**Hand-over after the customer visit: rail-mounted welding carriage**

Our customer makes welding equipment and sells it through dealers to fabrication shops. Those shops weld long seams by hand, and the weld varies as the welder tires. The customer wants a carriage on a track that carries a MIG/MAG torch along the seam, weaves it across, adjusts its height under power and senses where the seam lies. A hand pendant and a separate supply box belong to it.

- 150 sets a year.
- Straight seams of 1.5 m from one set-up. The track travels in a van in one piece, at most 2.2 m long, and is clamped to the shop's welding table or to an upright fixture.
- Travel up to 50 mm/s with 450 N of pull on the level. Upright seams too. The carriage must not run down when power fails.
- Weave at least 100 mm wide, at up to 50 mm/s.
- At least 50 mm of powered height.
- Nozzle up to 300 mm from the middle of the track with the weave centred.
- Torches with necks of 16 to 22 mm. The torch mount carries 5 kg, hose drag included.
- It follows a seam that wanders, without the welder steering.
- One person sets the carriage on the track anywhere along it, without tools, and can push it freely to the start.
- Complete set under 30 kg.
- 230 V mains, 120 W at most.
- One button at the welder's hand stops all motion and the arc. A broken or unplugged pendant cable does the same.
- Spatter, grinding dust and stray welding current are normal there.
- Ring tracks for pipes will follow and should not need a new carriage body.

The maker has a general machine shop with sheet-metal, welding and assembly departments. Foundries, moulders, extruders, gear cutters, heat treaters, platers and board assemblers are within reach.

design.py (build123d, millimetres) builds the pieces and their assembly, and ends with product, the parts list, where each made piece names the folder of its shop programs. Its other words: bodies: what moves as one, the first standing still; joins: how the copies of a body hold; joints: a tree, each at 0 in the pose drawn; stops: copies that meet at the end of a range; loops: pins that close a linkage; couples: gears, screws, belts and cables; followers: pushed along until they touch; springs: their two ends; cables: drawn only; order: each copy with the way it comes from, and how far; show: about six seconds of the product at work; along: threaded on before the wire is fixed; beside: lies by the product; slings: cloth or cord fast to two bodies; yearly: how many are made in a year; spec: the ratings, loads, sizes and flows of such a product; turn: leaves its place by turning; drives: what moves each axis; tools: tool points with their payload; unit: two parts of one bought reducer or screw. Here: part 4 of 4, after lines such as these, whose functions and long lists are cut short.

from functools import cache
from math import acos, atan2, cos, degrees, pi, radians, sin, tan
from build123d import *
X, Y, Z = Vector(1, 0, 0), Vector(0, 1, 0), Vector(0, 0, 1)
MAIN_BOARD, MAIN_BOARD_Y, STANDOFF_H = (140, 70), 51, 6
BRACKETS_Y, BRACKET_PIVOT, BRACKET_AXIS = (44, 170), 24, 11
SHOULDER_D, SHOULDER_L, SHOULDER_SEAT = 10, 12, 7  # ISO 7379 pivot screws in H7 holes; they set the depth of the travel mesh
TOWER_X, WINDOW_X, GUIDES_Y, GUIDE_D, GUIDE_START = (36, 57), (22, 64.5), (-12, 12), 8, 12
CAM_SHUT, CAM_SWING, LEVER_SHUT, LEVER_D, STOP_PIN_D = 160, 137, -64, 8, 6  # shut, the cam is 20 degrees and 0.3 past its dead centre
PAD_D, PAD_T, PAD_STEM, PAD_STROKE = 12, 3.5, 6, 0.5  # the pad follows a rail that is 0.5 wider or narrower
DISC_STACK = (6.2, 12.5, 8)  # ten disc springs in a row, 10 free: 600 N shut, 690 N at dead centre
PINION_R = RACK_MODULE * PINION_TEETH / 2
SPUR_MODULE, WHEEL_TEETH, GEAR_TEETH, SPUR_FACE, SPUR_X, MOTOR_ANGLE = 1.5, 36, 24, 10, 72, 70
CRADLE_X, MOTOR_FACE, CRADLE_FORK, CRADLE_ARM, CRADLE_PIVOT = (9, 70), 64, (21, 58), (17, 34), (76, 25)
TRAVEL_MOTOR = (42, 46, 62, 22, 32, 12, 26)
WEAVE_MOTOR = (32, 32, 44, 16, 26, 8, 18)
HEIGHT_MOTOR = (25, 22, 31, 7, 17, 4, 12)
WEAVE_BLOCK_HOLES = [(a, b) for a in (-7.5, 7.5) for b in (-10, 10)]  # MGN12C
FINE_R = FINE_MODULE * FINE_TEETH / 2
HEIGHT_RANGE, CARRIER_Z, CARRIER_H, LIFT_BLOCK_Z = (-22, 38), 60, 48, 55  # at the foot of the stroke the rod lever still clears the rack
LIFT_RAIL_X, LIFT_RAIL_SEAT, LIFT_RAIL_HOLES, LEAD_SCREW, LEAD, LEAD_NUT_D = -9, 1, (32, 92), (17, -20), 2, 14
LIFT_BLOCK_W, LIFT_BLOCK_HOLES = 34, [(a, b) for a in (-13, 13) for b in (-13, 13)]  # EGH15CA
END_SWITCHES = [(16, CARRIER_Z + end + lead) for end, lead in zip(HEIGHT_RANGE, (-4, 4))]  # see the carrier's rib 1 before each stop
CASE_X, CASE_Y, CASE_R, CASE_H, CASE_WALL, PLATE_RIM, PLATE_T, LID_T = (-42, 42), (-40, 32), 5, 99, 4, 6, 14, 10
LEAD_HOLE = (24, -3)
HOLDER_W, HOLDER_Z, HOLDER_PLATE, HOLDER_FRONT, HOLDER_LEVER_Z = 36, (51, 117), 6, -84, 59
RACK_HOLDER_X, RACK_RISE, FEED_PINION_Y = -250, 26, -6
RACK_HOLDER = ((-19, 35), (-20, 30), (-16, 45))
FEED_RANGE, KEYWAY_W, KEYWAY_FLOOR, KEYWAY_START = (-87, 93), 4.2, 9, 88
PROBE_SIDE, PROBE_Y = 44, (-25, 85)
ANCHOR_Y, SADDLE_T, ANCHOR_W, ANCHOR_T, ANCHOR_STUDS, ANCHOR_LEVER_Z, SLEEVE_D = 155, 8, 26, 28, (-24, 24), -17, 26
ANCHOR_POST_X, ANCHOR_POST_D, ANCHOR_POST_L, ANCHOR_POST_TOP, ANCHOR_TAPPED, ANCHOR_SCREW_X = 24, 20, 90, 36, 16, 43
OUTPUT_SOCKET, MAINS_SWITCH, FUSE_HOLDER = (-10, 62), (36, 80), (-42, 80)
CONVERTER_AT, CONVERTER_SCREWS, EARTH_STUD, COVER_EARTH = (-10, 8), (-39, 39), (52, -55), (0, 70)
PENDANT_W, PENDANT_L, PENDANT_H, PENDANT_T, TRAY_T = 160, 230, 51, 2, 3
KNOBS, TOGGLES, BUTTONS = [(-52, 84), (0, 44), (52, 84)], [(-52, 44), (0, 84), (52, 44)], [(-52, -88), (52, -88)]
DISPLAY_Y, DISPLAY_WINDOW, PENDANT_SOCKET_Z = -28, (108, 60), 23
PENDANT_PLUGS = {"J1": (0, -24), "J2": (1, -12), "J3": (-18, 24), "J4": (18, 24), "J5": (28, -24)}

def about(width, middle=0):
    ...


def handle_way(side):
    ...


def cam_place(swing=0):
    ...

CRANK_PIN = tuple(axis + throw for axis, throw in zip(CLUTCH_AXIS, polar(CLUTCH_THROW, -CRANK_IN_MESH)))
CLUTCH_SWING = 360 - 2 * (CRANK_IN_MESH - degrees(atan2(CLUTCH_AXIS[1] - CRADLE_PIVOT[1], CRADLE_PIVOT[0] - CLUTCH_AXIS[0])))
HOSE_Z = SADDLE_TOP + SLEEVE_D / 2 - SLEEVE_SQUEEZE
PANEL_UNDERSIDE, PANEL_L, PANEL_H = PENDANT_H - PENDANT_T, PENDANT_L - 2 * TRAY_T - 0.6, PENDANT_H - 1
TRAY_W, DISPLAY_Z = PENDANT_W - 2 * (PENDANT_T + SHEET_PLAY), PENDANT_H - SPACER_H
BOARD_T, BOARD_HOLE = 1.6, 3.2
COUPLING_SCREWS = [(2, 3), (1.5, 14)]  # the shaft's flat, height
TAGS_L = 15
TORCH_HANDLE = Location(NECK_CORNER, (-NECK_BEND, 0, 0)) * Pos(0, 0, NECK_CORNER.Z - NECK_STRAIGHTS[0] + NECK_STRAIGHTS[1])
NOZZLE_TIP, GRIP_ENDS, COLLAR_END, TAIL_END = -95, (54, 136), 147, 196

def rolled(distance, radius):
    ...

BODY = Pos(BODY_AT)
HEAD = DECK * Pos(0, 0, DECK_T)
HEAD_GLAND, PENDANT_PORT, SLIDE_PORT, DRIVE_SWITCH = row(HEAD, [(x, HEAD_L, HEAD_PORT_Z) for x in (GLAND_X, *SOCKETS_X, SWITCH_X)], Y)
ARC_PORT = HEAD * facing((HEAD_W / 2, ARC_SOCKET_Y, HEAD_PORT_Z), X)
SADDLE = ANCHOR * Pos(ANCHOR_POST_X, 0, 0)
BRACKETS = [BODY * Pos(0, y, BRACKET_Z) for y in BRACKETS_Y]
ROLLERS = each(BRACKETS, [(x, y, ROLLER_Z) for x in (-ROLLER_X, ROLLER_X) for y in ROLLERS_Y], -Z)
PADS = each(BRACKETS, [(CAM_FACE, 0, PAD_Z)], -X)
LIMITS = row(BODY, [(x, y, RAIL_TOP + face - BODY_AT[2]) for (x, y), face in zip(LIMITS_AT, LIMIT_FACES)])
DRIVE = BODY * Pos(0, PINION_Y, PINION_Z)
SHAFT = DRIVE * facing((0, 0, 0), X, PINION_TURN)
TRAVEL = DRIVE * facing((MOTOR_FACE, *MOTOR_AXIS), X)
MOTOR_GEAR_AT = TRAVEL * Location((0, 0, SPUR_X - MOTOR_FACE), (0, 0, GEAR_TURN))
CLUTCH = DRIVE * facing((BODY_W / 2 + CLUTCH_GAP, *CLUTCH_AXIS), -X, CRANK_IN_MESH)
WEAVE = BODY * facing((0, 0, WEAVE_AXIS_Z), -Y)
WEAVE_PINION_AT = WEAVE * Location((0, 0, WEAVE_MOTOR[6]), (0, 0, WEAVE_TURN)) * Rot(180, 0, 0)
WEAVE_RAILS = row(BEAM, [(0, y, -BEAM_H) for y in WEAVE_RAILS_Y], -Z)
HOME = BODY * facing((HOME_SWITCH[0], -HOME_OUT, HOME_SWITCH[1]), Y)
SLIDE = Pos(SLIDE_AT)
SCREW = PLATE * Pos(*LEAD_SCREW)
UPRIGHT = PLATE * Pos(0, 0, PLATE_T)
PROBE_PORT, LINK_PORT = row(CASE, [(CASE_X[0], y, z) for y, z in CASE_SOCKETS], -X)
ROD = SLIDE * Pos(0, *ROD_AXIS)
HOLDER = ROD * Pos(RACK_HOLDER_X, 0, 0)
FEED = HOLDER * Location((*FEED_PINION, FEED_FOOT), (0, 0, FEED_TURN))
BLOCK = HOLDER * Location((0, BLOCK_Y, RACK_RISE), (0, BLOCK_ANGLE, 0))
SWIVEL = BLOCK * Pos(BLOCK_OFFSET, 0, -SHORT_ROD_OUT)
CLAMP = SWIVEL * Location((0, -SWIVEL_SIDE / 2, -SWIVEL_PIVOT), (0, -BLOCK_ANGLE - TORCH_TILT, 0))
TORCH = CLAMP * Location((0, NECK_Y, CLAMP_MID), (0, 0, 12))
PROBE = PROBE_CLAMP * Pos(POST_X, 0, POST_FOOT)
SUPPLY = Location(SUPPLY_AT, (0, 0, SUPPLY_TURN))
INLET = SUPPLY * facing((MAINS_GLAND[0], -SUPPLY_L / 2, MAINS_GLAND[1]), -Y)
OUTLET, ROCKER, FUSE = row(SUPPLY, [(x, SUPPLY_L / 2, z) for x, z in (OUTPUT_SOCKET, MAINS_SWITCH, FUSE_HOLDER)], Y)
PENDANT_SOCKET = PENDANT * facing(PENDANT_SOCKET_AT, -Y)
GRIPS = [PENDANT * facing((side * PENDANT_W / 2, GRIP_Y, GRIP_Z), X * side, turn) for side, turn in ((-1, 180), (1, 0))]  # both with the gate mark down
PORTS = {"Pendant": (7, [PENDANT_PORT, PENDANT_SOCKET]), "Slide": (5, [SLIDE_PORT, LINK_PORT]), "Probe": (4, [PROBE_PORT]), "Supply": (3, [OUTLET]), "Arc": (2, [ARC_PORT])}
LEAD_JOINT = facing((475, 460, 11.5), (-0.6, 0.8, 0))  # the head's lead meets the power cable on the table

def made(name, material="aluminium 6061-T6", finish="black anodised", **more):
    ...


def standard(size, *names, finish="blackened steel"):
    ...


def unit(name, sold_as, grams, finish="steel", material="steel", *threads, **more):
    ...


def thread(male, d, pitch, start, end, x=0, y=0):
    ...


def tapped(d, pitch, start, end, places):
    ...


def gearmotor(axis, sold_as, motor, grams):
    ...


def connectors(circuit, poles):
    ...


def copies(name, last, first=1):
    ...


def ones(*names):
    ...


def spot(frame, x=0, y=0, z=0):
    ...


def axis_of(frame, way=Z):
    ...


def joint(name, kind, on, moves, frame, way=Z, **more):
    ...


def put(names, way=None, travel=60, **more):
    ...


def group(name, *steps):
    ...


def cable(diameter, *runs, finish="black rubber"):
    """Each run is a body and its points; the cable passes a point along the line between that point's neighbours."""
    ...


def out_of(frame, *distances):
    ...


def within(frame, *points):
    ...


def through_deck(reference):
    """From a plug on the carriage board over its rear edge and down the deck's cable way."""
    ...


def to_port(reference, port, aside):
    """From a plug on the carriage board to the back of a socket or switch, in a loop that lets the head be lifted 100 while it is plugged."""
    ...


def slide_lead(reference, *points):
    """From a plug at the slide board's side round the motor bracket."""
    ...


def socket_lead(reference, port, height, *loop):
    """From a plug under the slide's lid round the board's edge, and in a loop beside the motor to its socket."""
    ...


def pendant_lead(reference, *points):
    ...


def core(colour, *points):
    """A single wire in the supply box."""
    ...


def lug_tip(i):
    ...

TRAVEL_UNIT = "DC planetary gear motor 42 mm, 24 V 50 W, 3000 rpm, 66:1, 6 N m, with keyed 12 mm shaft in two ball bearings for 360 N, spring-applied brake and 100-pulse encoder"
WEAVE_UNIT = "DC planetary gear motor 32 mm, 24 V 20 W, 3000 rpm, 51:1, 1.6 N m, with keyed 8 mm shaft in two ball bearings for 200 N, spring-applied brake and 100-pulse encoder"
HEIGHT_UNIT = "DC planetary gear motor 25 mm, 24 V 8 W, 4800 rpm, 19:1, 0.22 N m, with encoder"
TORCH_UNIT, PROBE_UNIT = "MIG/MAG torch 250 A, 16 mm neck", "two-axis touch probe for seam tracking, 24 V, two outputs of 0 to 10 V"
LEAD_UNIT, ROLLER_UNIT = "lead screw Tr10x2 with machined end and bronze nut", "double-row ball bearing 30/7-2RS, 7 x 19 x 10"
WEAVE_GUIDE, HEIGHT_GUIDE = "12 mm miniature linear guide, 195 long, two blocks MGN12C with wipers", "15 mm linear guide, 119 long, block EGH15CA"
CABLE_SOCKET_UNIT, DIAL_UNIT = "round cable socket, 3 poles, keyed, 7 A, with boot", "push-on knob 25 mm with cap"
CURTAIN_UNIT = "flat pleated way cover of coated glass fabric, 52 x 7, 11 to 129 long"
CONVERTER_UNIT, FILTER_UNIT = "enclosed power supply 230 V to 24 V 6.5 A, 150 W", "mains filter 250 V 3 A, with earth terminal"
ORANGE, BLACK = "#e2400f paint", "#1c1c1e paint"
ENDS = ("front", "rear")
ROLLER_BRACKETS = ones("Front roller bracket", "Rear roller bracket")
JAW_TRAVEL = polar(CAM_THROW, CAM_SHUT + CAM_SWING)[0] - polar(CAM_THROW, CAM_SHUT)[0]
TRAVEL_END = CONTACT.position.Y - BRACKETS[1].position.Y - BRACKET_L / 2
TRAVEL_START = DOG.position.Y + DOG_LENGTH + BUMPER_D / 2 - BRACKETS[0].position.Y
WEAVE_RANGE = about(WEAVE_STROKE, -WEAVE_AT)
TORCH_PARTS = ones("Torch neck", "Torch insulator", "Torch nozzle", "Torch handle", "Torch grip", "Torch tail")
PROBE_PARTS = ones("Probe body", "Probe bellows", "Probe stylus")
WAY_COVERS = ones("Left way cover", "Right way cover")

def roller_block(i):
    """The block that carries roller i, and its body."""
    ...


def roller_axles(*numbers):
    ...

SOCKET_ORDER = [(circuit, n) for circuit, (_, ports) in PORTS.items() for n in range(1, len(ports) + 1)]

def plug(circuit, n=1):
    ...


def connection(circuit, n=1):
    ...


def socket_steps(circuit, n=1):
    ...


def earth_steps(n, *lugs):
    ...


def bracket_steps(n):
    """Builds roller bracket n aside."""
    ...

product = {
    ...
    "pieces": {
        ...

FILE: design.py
        **{name: made(name, "mild steel S235", "zinc steel")[name] for name in ("Contact block", "End dog")},
        **{name: made(name)[name] for name in (
            "Track bracket", "Chassis", "Deck", "Connector head", "Front roller bracket", "Rear roller bracket", "Fixed roller block", "Sliding roller block",
            "Tongue", "Weave beam", "Pivot stand", "Pivot rod", "Slide base", "Slide column", "Carrier", "Carrier plate", "Head plate", "Slide case", "Slide lid",
            "Rod holder", "Rod", "Rack holder", "Round rack", "Feed bush", "Clamping block", "Short rod", "Swivel head", "Torch clamp", "Torch jaw", "Clamp knob",
            "Probe clamp", "Probe post", "Anchor clamp", "Anchor post", "Anchor saddle", "Anchor jaw")},
        **{name: made(name, finish="aluminium")[name] for name in ("Cradle", "Pivot block", "Motor bracket", "Way cover strip")},
        **{name: made(name, "alloy steel 42CrMo4", "blackened steel")[name] for name in ("Pinion shaft", "Spur wheel", "Motor gear", "Weave pinion", "Feed pinion", "Roller pin", "Closing cam", "Pressure pad", "Clutch knob")},
        **made("Roller", "bearing steel 100Cr6", "steel"),
        **made("Handle", "structural steel S355", BLACK),
        **made("Pendant seat", "steel DC01", BLACK),
        **made("Weave hood", "aluminium 5052-H32"),
        **made("Torch liner", "phenolic laminate", "#3a2a20 plastic"),
        **made("Supply base", "steel DC01", ORANGE),
        **made("Supply cover", "steel DC01", ORANGE),
        **made("Supply handle", "mild steel S235", BLACK),
        **made("Pendant tray", "aluminium 5052-H32", ORANGE),
        **made("Pendant panel", "aluminium 5052-H32", ORANGE),
        **made("Pendant grip", "ABS", "black plastic"),
        **{name: made(name, "FR4", "green plastic")[name] for name in ("Carriage board", "Slide board", "Pendant board")},

        **standard("ISO10642 M3x8", "Case front screw", finish="zinc steel"),
        **standard("ISO10642 M3x10", "End switch screw"),
        **standard("ISO10642 M3x12", "Case screw", "Travel motor screw"),
        **standard("ISO10642 M4x12", "End dog screw", "Weave rack screw"),
        **standard("ISO10642 M4x16", "Deck screw", "Roller pin screw", "Carrier plate screw"),
        **standard("ISO10642 M4x20", "Motor bracket screw"),
        **standard("ISO10642 M6x20", "Rail screw", "Pivot block screw", "Anchor screw"),
        **standard("ISO10642 M6x30", "Roller block screw"),
        **standard("ISO4762 M3x8", "Weave rail screw"),
        **standard("ISO4762 M3x12", "Lid screw"),
        **standard("ISO4762 M3x14", "Column screw"),
        **standard("ISO4762 M3x20", "Weave block screw"),
        **standard("ISO4762 M4x10", "Carrier screw"),
        **standard("ISO4762 M4x12", "Short holder screw", finish="zinc steel"),
        **standard("ISO4762 M4x14", "Height rail screw"),
        **standard("ISO4762 M4x35", "Long holder screw"),
        **standard("ISO4762 M4x40", "Head screw"),
        **standard("ISO4762 M5x20", "Head plate screw"),
        **standard("ISO4762 M5x25", "Tongue screw"),
        **standard("ISO4762 M5x35", "Handle screw"),
        **standard("ISO4762 M6x20", "Stand foot screw", "Anchor clamp screw"),
        **standard("ISO4762 M6x25", "Probe clamp screw"),
        **standard("ISO4762 M6x30", "Stand clamp screw", "Contact block screw"),
        **standard("ISO4762 M8x40", "Rack holder screw"),
        **standard("ISO7380 M2.5x6", "Socket screw", finish="zinc steel"),
        **standard("ISO7380 M3x5", "Way cover screw", finish="zinc steel"),
        **standard("ISO7380 M3x6", "Carriage board screw", "Converter screw", "Spacer screw", finish="zinc steel"),
        **standard("ISO7380 M3x8", "Height motor screw", "Slide board screw", "Liner screw", finish="zinc steel"),
        **standard("ISO7380 M3x10", "Weave motor screw"),
        **standard("ISO7380 M4x8", "Supply cover screw", "Filter screw", finish="zinc steel"),
        **standard("ISO7380 M4x10", "Hood screw", "Grip screw"),
        **standard("ISO7380 M4x12", "Earth stud", finish="zinc steel"),
        **standard("ISO7380 M4x12", "Bracket lock screw"),
        **standard("ISO7380 M5x8", "Magnet screw", finish="zinc steel"),
        **standard("ISO7380 M6x12", "Supply handle screw", "Torch pivot screw"),
        **standard("ISO4026 M3x3", "Pinion set screw"),
        **standard("ISO4026 M3x5", "Coupling set screw"),
        **standard("ISO4026 M4x5", "Gear set screw"),
        **standard("STANDOFF M3x8", "Clinch spacer", finish="zinc steel"),
        **standard("ROD M5x48", "Anchor stud"),
        **standard("ROD M6x60", "Clamp stud"),
        **standard("ISO2338 3x18", "Star knob pin", finish="steel"),
        **standard("ISO2338 4x10", "Tongue pin", finish="steel"),
        **standard("ISO2338 4x24", "Swivel head pin", finish="steel"),
        **standard("ISO2338 4x30", "Jaw pin", finish="steel"),
        **standard("ISO2338 5x14", "Track rack pin", finish="steel"),
        **standard("ISO2338 6x14", "Lever stop pin", finish="steel"),
        **standard("ISO2338 6x20", "Crank pin", finish="steel"),
        **standard("ISO2338 6x36", "Pivot rod pin", finish="steel"),
        **standard("ISO2338 8x30", "Bumper pin", finish="steel"),
        **standard("ISO2338 8x60", "Cradle pin", finish="steel"),
        **standard("ISO2338 8x70", "Guide pin", finish="steel"),
        **standard("ISO4032 M4", "Earth nut", finish="zinc steel"),
        **standard("ISO4035 M6", "Screw lock nut", finish="zinc steel"),
        **standard("DIN466 M5", "Anchor nut"),
        **standard("DIN6799 5", "Pad clip"),
        **standard("DIN6799 7", "Cam clip"),
        **standard("DIN6799 10", "Wheel clip"),
        **standard("DIN6799 12", "Clutch clip"),
        **standard("BEARING 6001", "Shaft bearing outer", "Shaft bearing inner", finish="steel"),
        **standard("BEARING 6902", "Pinion bearing outer", "Pinion bearing inner", finish="steel"),
        **standard("BEARING 626", "Screw bearing outer", "Screw bearing inner", finish="steel"),
        **standard("CLINCH M4", "Clinch nut", "Grip nut", finish="zinc steel"),
        **standard("FOOT 10x3", "Buffer", finish="black rubber"),
        **standard("FOOT 16x4", "Supply foot", finish="black rubber"),
        **standard("FOOT 20x7", "Pendant foot", finish="black rubber"),
        **standard("SWITCH rocker", "Mains switch", finish="black plastic"),

        **gearmotor("Travel", TRAVEL_UNIT, TRAVEL_MOTOR, (330, 340, 15, 35)),
        **unit("Travel brake", TRAVEL_UNIT, 90, "blackened steel"),
        **gearmotor("Weave", WEAVE_UNIT, WEAVE_MOTOR, (140, 135, 6, 12)),
        **unit("Weave brake", WEAVE_UNIT, 45, "blackened steel"),
        **gearmotor("Height", HEIGHT_UNIT, HEIGHT_MOTOR, (55, 55, 6, 3)),
        **unit("Roller bearing outer", ROLLER_UNIT, 9),
        **unit("Roller bearing inner", ROLLER_UNIT, 4),
        **unit("Weave guide rail", WEAVE_GUIDE, 125),
        **unit("Weave guide block", WEAVE_GUIDE, 34, "steel", "steel", *tapped(3, 0.5, 13, 9, WEAVE_BLOCK_HOLES)),
        **unit("Height guide rail", HEIGHT_GUIDE, 150),
        **unit("Height guide block", HEIGHT_GUIDE, 150, "steel", "steel", *tapped(4, 0.7, 24, 18, LIFT_BLOCK_HOLES)),
        **unit("Lead screw", LEAD_UNIT, 62, "steel", "steel", thread(True, 6, 1, PLATE_T, PLATE_T + 6)),
        **unit("Lead nut", LEAD_UNIT, 16, "brass", "bronze"),
        **unit("Coupling", "beam coupling 15 x 17, bores 4 and 5", 7, "aluminium", "aluminium",
               *[{"male": False, "d": 3, "pitch": 0.5, "from": [7.5, 0, z], "to": [flat + 0.5, 0, z]} for flat, z in COUPLING_SCREWS]),
        **unit("Opening spring", "compression spring EN 13906, wire 1, 11 across, 7 coils, free length 28, 1.25 N/mm", 1.7, "stainless steel", "stainless steel 304"),
        **unit("Disc spring stack", "ten disc springs DIN 2093 A 12.5 in a row, free length 10, 300 N/mm", 5, "blackened steel", "spring steel"),
        **unit("Clutch wave washer", "wave spring washer 17 x 24 x 0.3, three waves, free height 1.6, 50 N at 0.7", 0.5, "blackened steel", "spring steel", flexible=True),
        **unit("Bracket pivot screw", "shoulder screw ISO 7379 10 x 12, M8", 22, "blackened steel", "steel", thread(True, 8, 1.25, -SHOULDER_L, -SHOULDER_L - 13)),
        **unit("Track rack screw", "socket cap screw with captive washer ISO 10644 M4 x 14", 2.6, "blackened steel", "steel", thread(True, 4, 0.7, 0, -13.2)),
        **unit("Roller circlip", "circlip DIN 472 19 x 1", 0.8, "blackened steel", "spring steel", flexible=True),
        **unit("Wheel key", "parallel key DIN 6885 B 4 x 4 x 10", 1),
        **unit("Torch pivot washer", "large washer ISO 7093 M6", 2.8, "blackened steel"),
        **unit("Wheel shim", "shim washer 12 x 17 x 1", 1),
        **unit("Screw spacer", "ground spacer ring 6 x 10 x 2", 0.8),
        **unit("Screw shim", "shim washer 6 x 10 x 1", 0.4),
        **unit("Stop ring", "circlip DIN 471 22 x 1.2", 2, "blackened steel", "spring steel", flexible=True),
        **unit("Standoff", "hexagon standoff M3 x 6, male and female", 1.3, "brass", "brass", thread(True, 3, 0.5, 0, -4), thread(False, 3, 0.5, STANDOFF_H, 0.8)),
        **unit("Clamp lever", "adjustable clamping lever 45 with screw M6 x 25", 37, BLACK, "zinc", thread(True, 6, 1, 0, -25)),
        **unit("Rod lever", "adjustable clamping lever 45 with screw M6 x 32", 38, BLACK, "zinc", thread(True, 6, 1, 0, -32)),
        **unit("Pendant magnet", "neodymium pot magnet 32 x 7 with thread M5, 330 N", 40, "zinc steel", "steel", thread(False, 5, 0.8, 0, 7)),
        **unit("Closing lever", "gear lever handle 8 x 50 with ball knob, M6", 22, "blackened steel", "steel", thread(True, 6, 1, 0, -8)),
        **unit("Star knob", "star knob DIN 6336 C 50, bore 10", 38, "black plastic", "PA6-GF30"),
        **unit("Rack lock screw", "knurled thumb screw M6 x 12 with dog point", 26, "blackened steel", "steel", thread(True, 6, 1, 0, -9)),
        **{name: unit(name, "inductive proximity switch M8 x 1, 24 V, NPN, range 2 mm", 12, "steel", "stainless steel", thread(True, 8, 1, 0, 28))[name] for name in ("Limit switch", "Home switch")},
        **unit("End switch", "flat inductive end switch, 24 V, NPN, range 4 mm on steel", 2, "black plastic", "PBT-GF30"),
        **{name: piece for circuit, (poles, _) in PORTS.items() for name, piece in connectors(circuit, poles).items()},
        **unit("Cable socket", CABLE_SOCKET_UNIT, 35, "chrome", "brass", thread(True, 18, 1, 2, 11)),
        **unit("Cable socket boot", CABLE_SOCKET_UNIT, 5, "black rubber", "rubber"),
        **unit("Left way cover", f"{CURTAIN_UNIT}, left", 5, "black fabric", "fabric"),
        **unit("Right way cover", f"{CURTAIN_UNIT}, right", 5, "black fabric", "fabric"),
        **unit("Spiral gland", "cable gland M16 x 1.5 with clamp and spiral bend guard", 11, "black plastic", "PA6", thread(True, 16, 1.5, 0, -8)),
        **unit("Drive switch", "sealed rocker switch 24 V 10 A, M16 x 1", 14, "grey plastic", "PA6", thread(True, 16, 1, 0, -10)),
        **unit("Fuse holder", "panel fuse holder with fuse 5 x 20, 250 V T2A", 9, "black plastic", "PBT-GF30", thread(True, 12, 1, 0, -10)),
        **unit("Fuse holder nut", "panel nut M12 x 1", 2, "zinc steel", "steel", thread(False, 12, 1, 0, 3)),
        **unit("Switch lock nut", "lock nut M8 x 1", 3, "chrome", "brass", thread(False, 8, 1, 0, 4)),
        **unit("Gland nut", "gland lock nut M16 x 1.5", 2, "black plastic", "PA6", thread(False, 16, 1.5, 0, 5)),
        **unit("Earth lock washer", "toothed lock washer DIN 6798 A 4.3", 0.2, "zinc steel", "spring steel"),
        **unit("Earth lug", "crimp ring terminal M4", 0.6, "steel", "copper"),
        **unit("Drive switch nut", "panel nut M16 x 1", 3, "chrome", "brass", thread(False, 16, 1, 0, 3)),
        **unit("Panel nut", "panel nut M7 x 0.75", 0.7, "zinc steel", "steel", thread(False, 7, 0.75, 0, 2)),
        **unit("Toggle nut", "panel nut M6 x 0.75", 0.4, "zinc steel", "steel", thread(False, 6, 0.75, 0, 1.6)),
        **unit("Toggle switch", "miniature toggle switch on-off-on, 28 V 3 A", 5, "black plastic", "PA6", thread(True, 6, 0.75, 0, 8)),
        **unit("Push button", "miniature push button switch, changeover, 28 V 1 A", 4, "black plastic", "PA6", thread(True, 7, 0.75, 0, 6)),
        **unit("Converter", CONVERTER_UNIT, 465, "aluminium", "aluminium", *tapped(3, 0.5, 0, 6, [(0, y) for y in CONVERTER_SCREWS])),
        **unit("Converter terminals", CONVERTER_UNIT, 15, "black plastic", "PA6"),
        **unit("Filter terminals", FILTER_UNIT, 4, "grey plastic", "PA6"),
        **unit("Mains filter", FILTER_UNIT, 67, "zinc steel", "steel", *tapped(4, 0.7, 0, 5, [(x, 0) for x in about(60)])),
        **unit("Display", "graphic LCD module 240 x 128, 5 V, with cover glass", 110, "#59647c plastic", "glass"),
        **unit("Dial encoder", "rotary encoder with detents, 6 mm knurled shaft, 5 V", 6, "zinc steel", "zinc", thread(True, 7, 0.75, 0, 7)),
        **unit("Dial knob", DIAL_UNIT, 6, "black plastic", "ABS"),
        **unit("Dial cap", DIAL_UNIT, 1, "#e2400f plastic", "ABS"),
        **unit("Hose sleeve", "rubber hose sleeve 20 x 26 x 40", 10, "black rubber", "rubber"),
        **unit("Torch neck", TORCH_UNIT, 190, "brass", "brass"),
        **unit("Torch insulator", TORCH_UNIT, 5, "#2b2320 plastic", "bakelite"),
        **unit("Torch nozzle", TORCH_UNIT, 65, "copper", "copper"),
        **unit("Torch handle", TORCH_UNIT, 260, "#24409a plastic", "PA6-GF30"),
        **unit("Torch grip", TORCH_UNIT, 45, "black plastic", "PA6"),
        **unit("Torch tail", TORCH_UNIT, 60, "black plastic", "PA6"),
        **unit("Probe body", PROBE_UNIT, 330, BLACK, "aluminium", thread(True, 8, 1.25, 0, 14)),
        **unit("Probe bellows", PROBE_UNIT, 15, "black rubber", "silicone"),
        **unit("Probe stylus", PROBE_UNIT, 14, "brass", "brass"),
    },
    "bodies": {
        "track": ["Rail-1"],
        "carriage": [*ones("Chassis", "Deck", "Connector head", "Carriage board", "Drive switch", "Drive switch nut", "Spiral gland", "Pivot block", "Cradle pin", "Clutch wave washer", "Bumper pin",
                           "Weave gearbox", "Weave motor", "Weave brake", "Weave encoder", "Home switch", "Tongue", "Gland nut", "Pendant seat", "Anchor clamp", "Anchor clamp screw"),
                     *ROLLER_BRACKETS, *WAY_COVERS, *roller_axles(1, 2, 5, 6), *connection("Pendant"), *connection("Slide"), *connection("Arc"),
                     "Clamp lever-4", *copies("Switch lock nut", 3), *copies("Weave block screw", 16),
                     *[copy for name in ("Handle", "Handle screw", "Bracket lock screw", "Fixed roller block", "Limit switch", "Pivot block screw", "Tongue pin", "Buffer") for copy in copies(name, 2)],
                     *[copy for name in ("Deck screw", "Head screw", "Standoff", "Carriage board screw", "Bracket pivot screw", "Roller block screw", "Guide pin", "Opening spring",
                                         "Lever stop pin", "Weave motor screw", "Tongue screw", "Weave guide block") for copy in copies(name, 4)]],
        **{f"{end} jaw": [f"Sliding roller block-{n}", f"Disc spring stack-{n}", *roller_axles(4 * n - 1, 4 * n)] for n, end in enumerate(ENDS, 1)},
        **{f"{end} pad": [f"Pressure pad-{n}", f"Pad clip-{n}"] for n, end in enumerate(ENDS, 1)},
        **{f"{end} lever": [f"Closing cam-{n}", f"Cam clip-{n}", f"Closing lever-{n}"] for n, end in enumerate(ENDS, 1)},
        **{f"roller {i}": [f"Roller-{i}", f"Roller bearing outer-{i}", f"Roller circlip-{i}"] for i in range(1, 9)},
        "anchor": [*ones("Anchor post", "Anchor saddle", "Anchor screw", "Hose sleeve", "Anchor jaw"), *copies("Anchor stud", 2), *copies("Anchor nut", 2)],
        "clutch": ones("Clutch knob", "Crank pin", "Clutch clip"),
        "cradle": [*ones("Cradle", "Travel gearbox", "Travel motor", "Travel brake", "Travel encoder", "Pinion bearing outer", "Shaft bearing outer"), *copies("Travel motor screw", 4)],
        "pinion": ones("Pinion shaft", "Wheel shim", "Wheel key", "Spur wheel", "Wheel clip", "Pinion bearing inner", "Shaft bearing inner"),
        "motor gear": ones("Travel output shaft", "Motor gear", "Gear set screw"),
        "weave pinion": ones("Weave output shaft", "Weave pinion", "Pinion set screw"),
        "oscillator": [*ones("Weave beam", "Weave rack", "Weave hood", "Pivot stand", "Slide base", "Pivot rod", "Pivot rod pin", "Height guide rail", "Slide column",
                             "Head plate", "Motor bracket", "Height gearbox", "Height motor", "Height encoder", "Slide board", "Slide case", "Case front screw", "Slide lid"),
                       *copies("Weave rail screw", 16), *copies("Weave rack screw", 3), *connection("Slide", 2), *connection("Probe"),
                       *[copy for name in ("Weave guide rail", "Way cover strip", "Stand foot screw", "Stand clamp screw", "Height rail screw", "Screw bearing outer", "End switch", "End switch screw",
                                           "Head plate screw", "Motor bracket screw") for copy in copies(name, 2)],
                       *[copy for name in ("Hood screw", "Way cover screw", "Column screw", "Height motor screw", "Slide board screw", "Case screw", "Lid screw") for copy in copies(name, 4)]],
        "lead screw": [*ones("Lead screw", "Screw spacer", "Screw shim", "Screw lock nut", "Coupling", "Height output shaft"), *copies("Screw bearing inner", 2), *copies("Coupling set screw", 2)],
        "carrier": [*ones("Carrier", "Carrier plate", "Height guide block", "Lead nut", "Rod holder", "Rod lever"), *copies("Carrier screw", 4), *copies("Carrier plate screw", 4),
                    *copies("Short holder screw", 2), *copies("Long holder screw", 2)],
        "rod": [*ones("Rod", "Probe clamp"), *copies("Probe clamp screw", 2)],
        "probe": ["Probe post-1", *PROBE_PARTS],
        "rack holder": ones("Rack holder", "Rack holder screw", "Rack lock screw", "Feed bush"),
        "feed knob": ones("Feed pinion", "Star knob", "Star knob pin"),
        "round rack": ones("Round rack", "Stop ring"),
        "clamping block": ["Clamping block-1", "Clamp lever-1", "Clamp lever-2"],
        "short rod": [*ones("Short rod", "Swivel head", "Swivel head pin"), "Clamp lever-3"],
        "torch": [*ones("Torch clamp", "Torch jaw", "Jaw pin", "Clamp stud", "Clamp knob", "Torch pivot washer", "Torch pivot screw"), *copies("Torch liner", 2), *copies("Liner screw", 2), *TORCH_PARTS],
    },
    "joins": [
        *[[f"Roller bearing outer-{i}", f"Roller-{i}", "press"] for i in range(1, 9)],
        *[[f"{name}-{i}", ROLLER_BRACKETS[(i - 1) // 2], "press"] for name in ("Guide pin", "Lever stop pin") for i in range(1, 5)],
        *[[copy, "Chassis-1", "press"] for copy in copies("Tongue pin", 2)],
        ["Screw bearing inner-1", "Lead screw-1", "press"],
        ["Screw bearing outer-2", "Head plate-1", "press"],
        *[[*ones(a, b), "press"] for a, b in (("Pinion bearing inner", "Pinion shaft"), ("Shaft bearing inner", "Pinion shaft"), ("Shaft bearing outer", "Cradle"),
                                              ("Track rack pin", "Rail"), ("Bumper pin", "Front roller bracket"))],
        *[[*ones(a, b), "press"] for a, b in (("Cradle pin", "Pivot block"), ("Crank pin", "Clutch knob"), ("Pivot rod pin", "Slide base"), ("Lead nut", "Carrier"), ("Feed bush", "Rack holder"),
                                              ("Star knob pin", "Feed pinion"), ("Short rod", "Swivel head"), ("Swivel head pin", "Swivel head"), ("Jaw pin", "Torch clamp"))],
        *[[*ones(a, b), "clamp"] for a, b in (("Pivot stand", "Pivot rod"), ("Probe clamp", "Rod"), ("Anchor clamp", "Handle"))],
        ["Pendant seat-1", "Connector head-1", "glue"],
        *[[copy, "Tongue-1", "glue"] for copy in copies("Buffer", 2)],
        *[[cover, other, "glue"] for cover, strip in zip(WAY_COVERS, copies("Way cover strip", 2)) for other in (strip, "Tongue-1")],
        *[[copy, "Supply base-1", "glue"] for copy in copies("Supply foot", 4)],
        *[[copy, "Supply base-1", "press"] for copy in copies("Clinch nut", 4)],
        ["Mains switch-1", "Supply base-1", "snap"],
        *[[copy, "Pendant tray-1", "glue"] for copy in copies("Pendant foot", 4)],
        *[[copy, "Pendant tray-1", "press"] for copy in copies("Grip nut", 4) + copies("Clinch spacer", 4)],
        *[[copy, "Pendant panel-1", "press"] for copy in copies("Clinch spacer", 8, 5)],
        *[[f"Dial knob-{i}", f"Dial encoder-{i}", "press"] for i in (1, 2, 3)],
    ],
    "joints": [
        joint("travel", "slide", "track", "carriage", DRIVE, Y, range=[TRAVEL_START, TRAVEL_END]),
        joint("weave", "slide", "carriage", "oscillator", WEAVE_RAILS[0], X, range=WEAVE_RANGE),
        joint("height", "slide", "oscillator", "carrier", SLIDE * Pos(LIFT_RAIL_X, -8, LIFT_BLOCK_Z), range=HEIGHT_RANGE),
        joint("clutch", "hinge", "carriage", "clutch", CLUTCH, range=[0, CLUTCH_SWING], holds_by=["Clutch wave washer-1", "Clutch knob-1"]),
        joint("cradle", "hinge", "carriage", "cradle", DRIVE * Pos(sum(CRADLE_X) / 2, *CRADLE_PIVOT), -X),
        joint("pinion", "hinge", "cradle", "pinion", SHAFT),
        joint("motor gear", "hinge", "cradle", "motor gear", TRAVEL),
        joint("weave pinion", "hinge", "carriage", "weave pinion", WEAVE),
        joint("lead screw", "hinge", "oscillator", "lead screw", SCREW),
        *[joint(f"{end} lever", "hinge", "carriage", f"{end} lever", bracket * cam_place(), range=[0, CAM_SWING]) for end, bracket in zip(ENDS, BRACKETS)],
        *[joint(f"{end} jaw", "slide", "carriage", f"{end} jaw", bracket * Pos(sum(TOWER_X) / 2, 0, BRACKET_AXIS), X, range=[0, JAW_TRAVEL]) for end, bracket in zip(ENDS, BRACKETS)],
        *[joint(f"{end} pad", "slide", f"{end} jaw", f"{end} pad", pad, -Z, range=[-PAD_STROKE, PAD_STROKE]) for end, pad in zip(ENDS, PADS)],
        *[joint(f"roller {i}", "hinge", roller_block(i)[1], f"roller {i}", roller) for i, roller in enumerate(ROLLERS, 1)],
        # The anchor post, the rod and the short rod also turn in their slackened clamps
        joint("anchor", "slide", "carriage", "anchor", SADDLE, range=[0, ANCHOR_POST_L - ANCHOR_POST_TOP - ANCHOR_W / 2], comes_out=True, holds_by=["Anchor clamp-1", "Anchor post-1"]),
        joint("reach", "slide", "carrier", "rod", ROD, X, range=[0, -HOLDER_W / 2 - RACK_HOLDER_X - RACK_HOLDER[0][1]], comes_out=True, holds_by=["Rod holder-1", "Rod-1"]),
        joint("probe", "turn-slide", "rod", "probe", PROBE, -Z, range={"slide": [-47, 40], "turn": [-180, 180]}, comes_out=True, holds_by=["Probe clamp-1", "Probe post-1"]),
        joint("arm swivel", "hinge", "rod", "rack holder", HOLDER, X, range=[-180, 10], holds_by=["Rack holder-1", "Rod-1"]),
        joint("feed knob", "hinge", "rack holder", "feed knob", FEED),
        joint("rack feed", "slide", "rack holder", "round rack", HOLDER * Pos(0, 0, RACK_RISE), Y, range=FEED_RANGE, after={"probe.turn": -90}, holds_by=["Rack lock screw-1", "Round rack-1"]),
        joint("block swivel", "hinge", "round rack", "clamping block", BLOCK, Y, range=[-110, 225], holds_by=["Clamping block-1", "Round rack-1"]),
        joint("short rod", "slide", "clamping block", "short rod", SWIVEL, -Z, range=[0, 35], comes_out=True, holds_by=["Clamping block-1", "Short rod-1"]),
        joint("torch tilt", "hinge", "short rod", "torch", CLAMP, Y, range=[-60, 3], holds_by=["Swivel head-1", "Torch clamp-1"]),
    ],
    "stops": [
        {"joint": "travel", "at": TRAVEL_START, "between": ["Bumper pin-1", "End dog-1"]},
        {"joint": "travel", "at": TRAVEL_END, "between": ["Rear roller bracket-1", "Contact block-1"]},
        *[{"joint": "clutch", "at": end, "between": ["Crank pin-1", "Cradle-1"]} for end in (0, CLUTCH_SWING)],
        *[{"joint": "weave", "at": end, "between": ["Weave hood-1", buffer]} for end, buffer in zip(WEAVE_RANGE, ("Buffer-2", "Buffer-1"))],
        *[{"joint": "height", "at": end, "between": ["Carrier-1", other]} for end, other in zip(HEIGHT_RANGE, ones("Slide column", "Head plate"))],
        *[{"joint": "rack feed", "at": end, "between": [other, "Rack holder-1"]} for end, other in zip(FEED_RANGE, ones("Stop ring", "Clamping block"))],
        *[{"joint": f"{end} lever", "at": swing, "between": [f"Closing lever-{n}", f"Lever stop pin-{2 * n - 1 + k}"]} for n, end in enumerate(ENDS, 1) for k, swing in enumerate((0, CAM_SWING))],
    ],
    "loops": [{"between": ["cradle", "clutch"], "type": "slot", "at": spot(DRIVE, MOTOR_FACE + 5, *CRANK_PIN), "axis": X, "along": Y}],
    "couples": [
        {"follows": "pinion", "drive": "travel", "ratio": -rolled(1, PINION_R), "between": ["Pinion shaft-1", "Track rack-1"]},
        {"follows": "motor gear", "drive": "pinion", "ratio": -WHEEL_TEETH / GEAR_TEETH, "between": ["Motor gear-1", "Spur wheel-1"]},
        {"follows": "weave pinion", "drive": "weave", "ratio": -rolled(1, FINE_R), "between": ["Weave pinion-1", "Weave rack-1"]},
        {"follows": "lead screw", "drive": "height", "ratio": -360 / LEAD, "between": ["Lead screw-1", "Lead nut-1"], "unit": True},
        *[{"follows": f"roller {i}", "drive": "travel", "between": [f"Roller-{i}", "Rail-1"], "friction": True} for i in range(1, 9)],
        {"follows": "feed knob", "drive": "rack feed", "ratio": -rolled(1, FINE_R), "between": ["Feed pinion-1", "Round rack-1"]},
    ],
    "followers": [{"joint": f"{end} {part}", "between": [f"Pressure pad-{n}", f"Closing cam-{n}"], "toward": 1} for n, end in enumerate(ENDS, 1) for part in ("jaw", "pad")],
    "springs": [
        *[{"copy": f"Opening spring-{2 * n + k + 1}", "from": ["carriage", spot(BRACKETS[n], WINDOW_X[0], y, BRACKET_AXIS)],
           "to": [f"{end} jaw", spot(BRACKETS[n], TOWER_X[0], y, BRACKET_AXIS)]} for n, end in enumerate(ENDS) for k, y in enumerate(GUIDES_Y)],
        *[{"copy": f"Disc spring stack-{n}", "from": [f"{end} jaw", spot(pad, z=PAD_T + DISC_STACK[2])], "to": [f"{end} pad", spot(pad, z=PAD_T)]} for n, (end, pad) in enumerate(zip(ENDS, PADS), 1)],
    ],
    "slings": [[cover, "carriage", "oscillator"] for cover in WAY_COVERS],
    "drives": [
        {"joint": "travel", "by": ["Travel gearbox-1", "Travel output shaft-1"], "rated": 450, "peak": 700, "speed": 50, "brake": True},  # 6 N m x 1.5 x 0.9 / 17 mm
        {"joint": "weave", "by": ["Weave gearbox-1", "Weave output shaft-1"], "rated": 160, "peak": 200, "speed": 50, "brake": True},  # 1.6 N m x 0.9 / 9 mm
        {"joint": "height", "by": ["Height gearbox-1", "Height output shaft-1"], "rated": 200, "peak": 350, "speed": 8, "brake": False},  # 0.22 N m x 0.3 on a 2 mm lead, self-locking
    ],
    "tools": [{"on": "Torch clamp-1", "at": spot(TORCH, z=NOZZLE_TIP), "payload_kg": 5}],

    # Supply rails
    #   230 V, 0.7 A: mains cord, fuse T2A and mains switch in the live core, filter, converter; base and cover each have an earth stud on bare metal, and filter and converter an earth core
    #   24 V, 6.5 A: converter, power cable, drive switch, carriage board J1; every branch has a fuse that the converter can blow
    #   24 V for the drives, through stop relay K2: travel (F1, 3 A), weave (F2, 1.5 A), height (F3, 1 A, on its own core of the slide cable, J9)
    #   24 V for the pendant and the stop loop, with both brakes and both relay coils (F4, 1 A, J8); for logic, switches and probe (F5, 0.5 A)
    #   5 V, 0.5 A: a switching regulator on each board, for its controller, link, encoders and display
    # Carriage board
    #   travel motor, 2.1 A, 3.2 A peak: bridge U3, 0.2 ohm, J2; its brake, 0.2 A, on Q2, and its encoder: J4; each on its own lead
    #   weave motor, 0.9 A, 1.1 A peak, on bridge U4, its brake, 0.1 A, on Q3, and its encoder: J3; each on its own lead
    #   limit switches: J5 and J6; home switch: J7; arc start: relay K1, J10, to the arc socket
    # Slide board: height motor, 0.35 A, 0.6 A peak, on bridge U3, and its encoder: J2; end switches: J3; probe: J4, through the probe cable, divided to 0 to 4 V
    # Pendant board: display: J2; dials: J3; toggles: J4; buttons: J5
    # The stop button opens a wired loop in the pendant cable: K2 drops and cuts all three drives, both brakes fall in and the arc relay opens,
    # until the start button picks K2 up again. A broken or pulled pendant cable, and the drive switch, do the same.
    "cables": [
        # Torch hose: a bow of slack for weave, height and rack feed, then through the anchor and down behind the track
        cable(20, ("torch", *out_of(TORCH * TORCH_HANDLE, COLLAR_END, TAIL_END - 20, TAIL_END), (-372, -150, 394), (-365, -75, 405)),
              ("carriage", (-350, 115, 425), (-335, 215, 435), (-280, 255, 400)),
              ("anchor", (-215, 220, 335), (-180, 210, 315), *[spot(SADDLE, x, 0, HOSE_Z) for x in (-40, -20, 20, 40)]),
              ("carriage", (20, 195, 294), (170, 135, 268), (290, 110, 175), (385, 110, 45), (450, 130, 11), (540, 190, 11))),
        # Slide to connector head, and slide to probe
        cable(11, ("oscillator", *out_of(LINK_PORT, 32, 68, 80), (-178, -42, 313), (-192, 10, 299)),
              ("carriage", (-198, 150, 268), (-175, 270, 240), (-105, 315, 228), (-40, 280, 227), *out_of(SLIDE_PORT, 85, 68, 32))),
        cable(10, ("oscillator", *out_of(PROBE_PORT, 32, 68, 80)), ("rod", (-207, -66, 269), (-290, -66, 262), (-350, -62, 250), (-420, -20, 207), (-465, 60, 185)),
              ("probe", (-420, 125, 166), (-362, 90, 148), *[spot(PROBE, 0, PROBE_Y[1] + y, -PROBE_SIDE / 2) for y in (65, 44, 0)])),
        # Mains cord, power cable (5 m) and the head's lead, pendant cable (3 m) and arc start cable (6.5 m), without their spare length
        cable(8, ("track", *out_of(INLET, -8, 67, 85), (345, -475, 42), (400, -510, 36), (428, -535, 5), (470, -520, 4))),
        cable(8, ("track", *out_of(OUTLET, 32, 68, 90), (320, 50, 20), (450, 110, 4), (600, 150, 12), (610, 270, 4), *out_of(LEAD_JOINT, -80, -56, -20))),
        cable(8, ("track", *out_of(LEAD_JOINT, 32, 68, 90), (330, 640, 4), (240, 680, 4), (185, 600, 4)),
              ("carriage", (165, 430, 70), (110, 330, 180), *out_of(HEAD_GLAND, 95, 67, -8))),
        cable(10, ("track", *out_of(PENDANT_SOCKET, 32, 68, 85), (-300, 515, 5), (-245, 580, 5), (-250, 900, 5), (-195, 985, 5), (-135, 900, 5)),
              ("carriage", (-120, 560, 50), (-50, 420, 165), (15, 310, 215), *out_of(PENDANT_PORT, 90, 68, 32))),
        cable(6, ("carriage", *out_of(ARC_PORT, 32, 68, 85), (245, 135, 205), (305, 132, 160), (390, 130, 45), (445, 148, 4), (530, 205, 4))),
        # In the head: gland to drive switch, and the board to switch and sockets
        cable(3, ("carriage", *out_of(HEAD_GLAND, -8, -11), *within(HEAD, (50, 96, 31), (-50, 96, 31)), spot(DRIVE_SWITCH, 4, -4, -13), spot(DRIVE_SWITCH, 4, -4, -10))),
        *[cable(3, ("carriage", *to_port(*lead))) for lead in (("J1", DRIVE_SWITCH, 20), ("J8", PENDANT_PORT, -20), ("J9", SLIDE_PORT, -20), ("J10", ARC_PORT, -20))],
        # In the chassis: travel motor, its brake and encoder, weave motor, its brake and encoder, limit and home switches
        cable(3, ("carriage", *through_deck("J2")), ("cradle", *within(TRAVEL, (-26, 12, -104), (-19, 7, -104)))),
        cable(2, ("carriage", *through_deck("J4")), ("cradle", *within(TRAVEL, (-29, 16, -100), (-26, 6, -116), (-19, 2, -118)))),
        cable(2, ("carriage", *through_deck("J4")), ("cradle", *within(TRAVEL, (-29, 18, -102), (-24, 6, -130), (-15, 2, -132)))),
        cable(2.5, ("carriage", *through_deck("J3"), *within(WEAVE, (15, 25, -84), (16, 16, -72), (11, 11, -70)))),
        cable(2, ("carriage", *through_deck("J3"), *within(WEAVE, (20, 20, -90), (17, 12, -84), (12, 7, -83)))),
        cable(2, ("carriage", *through_deck("J3"), *within(WEAVE, (17, 14, -95), (9, 6, -95)))),
        cable(2.5, ("carriage", *through_deck("J5"), *within(BODY, (10, 80, 50), (32, 62, 34), (34, 34, 14), (24, 21, 12)), *out_of(LIMITS[0], 37, 30))),
        cable(2.5, ("carriage", *through_deck("J6"), *within(LIMITS[1], (5, -92, 66), (-45, -88, 50), (-58, -60, 48), (-42, -12, 52), (-10, -2, 52)), *out_of(LIMITS[1], 40, 30))),
        cable(2.5, ("carriage", *through_deck("J7"), spot(BODY, 34, 76, 44), *out_of(HOME, 46, 30))),
        # In the slide: sockets, motor, encoder and end switches
        socket_lead("J1", LINK_PORT, 4, (-26, -18, 92), (-18, -28, 70), (-10, -28, 48), (-3, -18, 48), (-8, -6, 66), (-20, -3, 73)),
        socket_lead("J4", PROBE_PORT, 7, (-32, -16, 88), (-29, -22, 60), (-28, -23, 28), (-12, -20, 14), (-10, -8, 20), (-20, -3, 27)),
        slide_lead("J2", *within(UPRIGHT, (33, -8, 76), (26, -14, 80))),
        slide_lead("J2", *within(UPRIGHT, (33, -8, 84), (25, -14, 89))),
        *[slide_lead("J3", *within(UPRIGHT, (27, -3, 16), (*LEAD_HOLE, 4), (*LEAD_HOLE, -PLATE_T)), *within(SLIDE, (*LEAD_HOLE, z + 6), (x + 6, -2, z))) for x, z in END_SWITCHES],
        # In the pendant: socket, display, dials, toggles and buttons
        pendant_lead("J1", (0, -36, PENDANT_SOCKET_Z + 1), (0, -70, PENDANT_SOCKET_Z), (0, 10 - PENDANT_L / 2, PENDANT_SOCKET_Z)),
        pendant_lead("J2", (*PENDANT_PLUGS["J2"], DISPLAY_Z - BOARD_T)),
        *[pendant_lead(reference, ((x + PENDANT_PLUGS[reference][0]) / 2, (y + PENDANT_PLUGS[reference][1]) / 2, 25), (x, y, top - 3), (x, y, top))
          for reference, places, top in (("J3", KNOBS, PANEL_UNDERSIDE - 7), ("J4", TOGGLES, PANEL_UNDERSIDE - TAGS_L), ("J5", BUTTONS, PANEL_UNDERSIDE - TAGS_L)) for x, y in places],
        # In the supply box: live through fuse and switch, neutral, filter to converter, earth, and the 24 V pair; the cores to the cover are looped, so that it can be stood beside the base
        core("brown", (29, -90, 31), (28, -76, 34), (10, -30, 50), (-38, 45, 77), (-42, 68, 80)),
        core("brown", (-37, 76, 80), (-10, 66, 82), (25, 66, 81), (33, 81, 80)),
        core("brown", (39, 81, 80), (36, 55, 86), (32, -55, 94), (10, -78, 96), (-14, -55, 96), (-18, 25, 96), (-35, 42, 96), (-52, 20, 96), (-52, -16, 96)),
        core("blue", (31, -90, 31), (30, -76, 36), (28, -40, 48), (24, 40, 70), (-15, 58, 72), (-50, 30, 84), (-52, -16, 86)),
        core("brown", (-52, -84, 96), (-57, -93, 86), (-60, -86, 60), (-60, -50, 58), (-60, 35, 58), (-56, 48, 49), (-52, 35, 40), (-50, -52, 40), (-50, -65, 30), (-50, -65, 17.5)),
        core("blue", (-52, -84, 86), (-46, -93, 76), (-43, -84, 60), (-44, -50, 58), (-45, 35, 58), (-43, 48, 49), (-41, 35, 40), (-40, -52, 40), (-40, -65, 30), (-40, -65, 17.5)),
        core("#7fa82e", (30, -90, 27), (34, -80, 26), (48, -80, 14), lug_tip(0)),
        core("#7fa82e", lug_tip(1), (42, -76, 12), (15, -78, 34), (-24, -67, 36), (-30, -65, 27), (-30, -65, 17.5)),
        core("#7fa82e", lug_tip(2), (52, -25, 10), (50, 45, 25), (48, 40, 50), (52, -35, 55), (59, -28, 70), lug_tip(3)),
        core("#7fa82e", lug_tip(4), (56, 26, 72), (35, 32, 78), (-35, 12, 78), (-51, -2, 76), (-52, -16, 76)),
        *[core(colour, (x, -65, 17.5), (x, -65, 32), (x - 3, -45, 42), (OUTPUT_SOCKET[0] + side, 70, OUTPUT_SOCKET[1]), (OUTPUT_SOCKET[0] + side, 88, OUTPUT_SOCKET[1]))
          for colour, x, side in (("red", 10, 1.5), ("black", -10, -1.5))],
    ],
    "order": [
        put(copies("Track bracket", 6)),
        group("rail", put("Rail-1"), put("Track rack pin-1", Z, 20), put("Track rack-1", Z, 20), put(copies("Track rack screw", 7), -Z, 20)),
        put("@rail", Z), put(copies("Rail screw", 12), Z, 30),
        put("Contact block-1", Z, 30), put(copies("Contact block screw", 2), Z, 30),
        group("tractor",
              put("Chassis-1"),
              put(copies("Tongue pin", 2), -Y, 20), put("Home switch-1", -Y, 40), put("Switch lock nut-3", Y, 15),
              group("travel drive",
                    put("Cradle-1"),
                    # The large bearing is pressed onto the shaft and slides into the cradle; the small one is pressed by both rings at once, with the pinion backed
                    group("pinion shaft", put("Pinion shaft-1"), put(ones("Pinion bearing outer", "Pinion bearing inner"), X, 80)),
                    put("@pinion shaft", -X, 100), put(ones("Shaft bearing outer", "Shaft bearing inner"), X, 30),
                    put(ones("Travel gearbox", "Travel motor", "Travel brake", "Travel encoder", "Travel output shaft"), -X, 90),
                    put(copies("Travel motor screw", 4), X, 30), put("Motor gear-1", X, 30), put("Gear set screw-1", axis_of(MOTOR_GEAR_AT, X), 20),
                    put("Wheel shim-1", X, 30), put("Wheel key-1", axis_of(SHAFT, X), 20), put("Spur wheel-1", X, 30),
                    put("Wheel clip-1", axis_of(SHAFT, X), 30),
                    put("Pivot block-1", Y, 50), put("Cradle pin-1", X, 70)),
              put("@travel drive", Z, 120), put(copies("Pivot block screw", 2), -Z, 40),
              group("clutch", put("Clutch knob-1"), put("Crank pin-1", -X, 20), put("Clutch wave washer-1", -X, 50)),
              put("@clutch", X), put("Clutch clip-1", Z, 40),
              group("oscillator",
                    put("Weave beam-1"), put("Pivot stand-1", Z, 20), put(copies("Stand foot screw", 2), -Z, 40),
                    put("Weave rack-1", -Z, 30), put(copies("Weave rack screw", 3), Z, 20),
                    put(copies("Weave guide rail", 2), -Z, 20), put(copies("Weave rail screw", 16), -Z, 20), put(copies("Weave guide block", 4), -X, 120)),
              group("weave drive",
                    put("Tongue-1"), put("Buffer-1", -X, 10), put("Buffer-2", X, 10), put(ones("Weave gearbox", "Weave motor", "Weave brake", "Weave encoder", "Weave output shaft"), Y, 30),
                    put(copies("Weave motor screw", 4), -Y, 80), put("Weave pinion-1", path=[[0, -14, 0], [0, 0, 30]]), put("Pinion set screw-1", axis_of(WEAVE_PINION_AT, X), 15)),
              put("@weave drive", -Y, 110), put(copies("Tongue screw", 4), -Y, 90),
              put("@oscillator", Z), put(copies("Weave block screw", 16), -Z, 40),
              put(WAY_COVERS, -Z), put(copies("Way cover strip", 2), -Z),
              put("Weave hood-1", -Z, 80), *[put(copies("Hood screw", *pair) + copies("Way cover screw", *pair), way, 20) for pair, way in (((2, 1), -X), ((4, 3), X))]),
        bracket_steps(2), put("@rear bracket", -Y, 900), bracket_steps(1), put("@front bracket", -Y, 750),
        put("End dog-1", Z, 20), put(copies("End dog screw", 2), Z, 20),
        put("@tractor", Z), put(copies("Bracket pivot screw", 2), -X, 30), put(copies("Bracket pivot screw", 4, 3), X, 30), put(copies("Bracket lock screw", 2), -X, 20),
        put("Deck-1", Z), put(copies("Deck screw", 4), Z, 30),
        put(copies("Standoff", 4), Z, 20), put("Carriage board-1", Z), put(copies("Carriage board screw", 4), Z, 20),
        group("head",
              put("Connector head-1"), *socket_steps("Pendant"), *socket_steps("Slide"), *socket_steps("Arc"),
              put(ones("Spiral gland", "Drive switch"), Y, 20), put(ones("Gland nut", "Drive switch nut"), -Y, 10), put("Pendant seat-1", Z, 10),
              put("Handle-1", handle_way(-1), 40), put("Handle-2", handle_way(1), 40), put(copies("Handle screw", 2), -Y, 50)),
        put("@head", Z), put(copies("Head screw", 4), Z),
        group("height slide",
              put("Slide base-1"), put("Pivot rod-1", X, 80), put("Pivot rod pin-1", Z, 50),
              put("Height guide rail-1", -Y, 20), put(copies("Height rail screw", 2), -Y, 20), put("Height guide block-1", Z),
              put(copies("End switch", 2), -Y, 20), put(copies("End switch screw", 2), -Y, 20),
              group("carrier", put("Carrier-1"), put("Lead nut-1", -Z, 30)), put("@carrier", -Y, 30), put(copies("Carrier screw", 4), -Y, 30),
              group("head plate",
                    # The upper bearing is pressed into the plate and the lower onto the screw, each on an anvil; their other rings then slide in by hand
                    put("Head plate-1"), put(["Screw bearing outer-2", "Screw bearing inner-2"], Z, 15),
                    group("lead screw", put("Lead screw-1"), put(["Screw bearing outer-1", "Screw bearing inner-1"], Z, 40), put("Screw spacer-1", Z, 30)),
                    group("height motor", put("Motor bracket-1"), put(ones("Height gearbox", "Height motor", "Height encoder", "Height output shaft"), Z, 80),
                          put(copies("Height motor screw", 4), -Z, 20), put("Coupling-1", -Z, 20), put("Coupling set screw-2", X, 10)),
                    put("@lead screw", -Z, 40), put("Screw shim-1", Z, 20), put("Screw lock nut-1", Z, 20),
                    put("@height motor", Z, 30), put(copies("Motor bracket screw", 2), -Z, 30)),
              put("@head plate", Z, 120), put("Coupling set screw-1", X, 10), put(copies("Head plate screw", 2), Z, 30),
              put("Slide board-1", Y, 30), put(copies("Slide board screw", 4), Y, 20),
              group("slide case", put("Slide case-1"), *socket_steps("Slide", 2), *socket_steps("Probe")),
              put("@slide case", Z, 120), put(copies("Case screw", 4), -Z, 20), put("Case front screw-1", -Y, 15),
              put("Slide lid-1", Z, 20), put(copies("Lid screw", 4), Z, 20),
              put("Slide column-1", -Y, 50), put(copies("Column screw", 4), Y, 20),
              put("Carrier plate-1", -Y, 20), put(copies("Carrier plate screw", 4), -Y, 20),
              put("Rod holder-1", -Y, 30), put([*copies("Short holder screw", 2), *copies("Long holder screw", 2)], -Y)),
        put("@height slide", -X, 250), put(copies("Stand clamp screw", 2), -Y, 40),
        put("Rod-1", -X), put("Rod lever-1", -Y, 40),
        group("rack holder",
              put("Rack holder-1"), put("Round rack-1", -Y, 200), put("Stop ring-1", Y, 30), put("Feed pinion-1", Z, 40), put("Feed bush-1", Z), put("Rack lock screw-1", Z, 20)),
        put("@rack holder", -X, 100), put("Rack holder screw-1", Z, 70), put("Star knob-1", Z, 30), put("Star knob pin-1", axis_of(FEED, -X), 25),
        put("Probe clamp-1", -X, 40),
        group("probe", put(PROBE_PARTS), put("Probe post-1", Z, 30)),
        put("@probe", -Z, 140), put(copies("Probe clamp screw", 2), -Y, 40),
        put("Clamping block-1", -Y, 40), put("Clamp lever-1", axis_of(BLOCK, -Z), 35),
        group("short rod", put("Swivel head-1"), put("Short rod-1", axis_of(SWIVEL), 20), put("Swivel head pin-1", -Y, 30),
              put("Torch clamp-1", -Y, 40), put("Torch pivot washer-1", Y, 10), put("Torch pivot screw-1", Y, 20), put("Clamp lever-3", axis_of(SWIVEL, -X), 32),
              put("Clamp stud-1", -Y, 20), put("Torch liner-1", -Y, 40), put("Liner screw-1", axis_of(CLAMP, -Z), 10)),
        put("@short rod", axis_of(SWIVEL, -Z), 80), put("Clamp lever-2", Y, 35),
        put(TORCH_PARTS, -Y, 120),
        group("torch jaw", put("Torch jaw-1"), put("Torch liner-2", Y, 20), put("Liner screw-2", axis_of(CLAMP, -Z), 10)),
        put("@torch jaw", -Y, 45), put("Jaw pin-1", axis_of(CLAMP), 32), put("Clamp knob-1", -Y, 30),
        group("anchor", put("Anchor clamp-1"), put("Anchor post-1", Z, 80), put("Anchor clamp screw-1", Y, 30), put("Anchor saddle-1", Z, 20), put("Anchor screw-1", Z, 40), put(copies("Anchor stud", 2), Z, 20),
              put("Hose sleeve-1", Z), put("Anchor jaw-1", Z, 40), put(copies("Anchor nut", 2), Z, 30)),
        put("@anchor", Y, 100), put("Clamp lever-4", -X, 40),
        group("supply",
              put("Supply base-1"), put(copies("Clinch nut", 2), axis_of(SUPPLY, X), 10), put(copies("Clinch nut", 4, 3), axis_of(SUPPLY, -X), 10),
              *earth_steps(1, 1, 2, 3),
              put(ones("Converter", "Converter terminals"), Z, 120), put(copies("Converter screw", 2), -Z, 15), put(copies("Supply foot", 4), -Z, 10),
              put("Spiral gland-2", axis_of(INLET), 20), put("Gland nut-2", axis_of(INLET, -Z), 10),
              *socket_steps("Supply"), put(["Mains switch-1", "Fuse holder-1"], axis_of(OUTLET), 40), put("Fuse holder nut-1", axis_of(OUTLET, -Z), 35),
              group("supply cover", put("Supply cover-1"), put("Supply handle-1", Z, 20), put(copies("Supply handle screw", 2), -Z, 20), *earth_steps(2, 4, 5),
                    put(["Mains filter-1", *copies("Filter terminals", 2)], -Z, 110), put(copies("Filter screw", 2), axis_of(SUPPLY, -X), 15)),
              put("@supply cover", Z, 120), put(copies("Supply cover screw", 2), axis_of(SUPPLY, -X), 15), put(copies("Supply cover screw", 4, 3), axis_of(SUPPLY, X), 15)),
        put("@supply", Z),
        group("pendant",
              put("Pendant tray-1"), put(copies("Clinch spacer", 4), -Z, 15), put(["Pendant magnet-1", *copies("Pendant foot", 4)], -Z, 10), put("Magnet screw-1", Z, 15),
              *[put(copies("Grip nut", 2 * i, 2 * i - 1), axis_of(grip, -Z), 10) for i, grip in enumerate(GRIPS, 1)],
              put("Pendant board-1", Z, 90), put(copies("Spacer screw", 4), Z, 15),
              *socket_steps("Pendant", 2),
              group("panel",
                    put("Pendant panel-1"), put(copies("Clinch spacer", 8, 5), Z, 15), put("Display-1", -Z, 70), put(copies("Spacer screw", 8, 5), -Z, 20),
                    put([*copies("Dial encoder", 3), *copies("Toggle switch", 3), *copies("Push button", 2)], -Z, 80), put([*copies("Panel nut", 5), *copies("Toggle nut", 3)], Z, 25),
                    put([*copies("Dial knob", 3), *copies("Dial cap", 3)], Z, 30)),
              put("@panel", Z, 90),
              *[step for i, grip in enumerate(GRIPS, 1) for step in (put(f"Pendant grip-{i}", axis_of(grip), 20), put(copies("Grip screw", 2 * i, 2 * i - 1), axis_of(grip), 35))]),
        put("@pendant", Z),
        *[put(plug(circuit, n), axis_of(PORTS[circuit][1][n - 1]), 15) for circuit, n in SOCKET_ORDER],
        put(ones("Cable socket", "Cable socket boot"), Z), put(plug("Supply", 2), axis_of(LEAD_JOINT), 15),
    ],
    "show": [
        {"move": {"weave": -60, "height": 14}, "seconds": 1.8},
        {"move": {"weave": -10, "height": -2}, "seconds": 2},
        *[{"move": {"travel": 18 * i, "weave": 10 if i % 2 else -10}, "seconds": 0.4, "steady": True} for i in range(1, 9)],
        {"move": {"weave": 0, "height": 5}, "seconds": 0.9},
    ],
    "beside": ["Supply base-1", "Pendant tray-1"],
    "spec": {"grams": 25700, "volts": 230, "watts": 120},
}
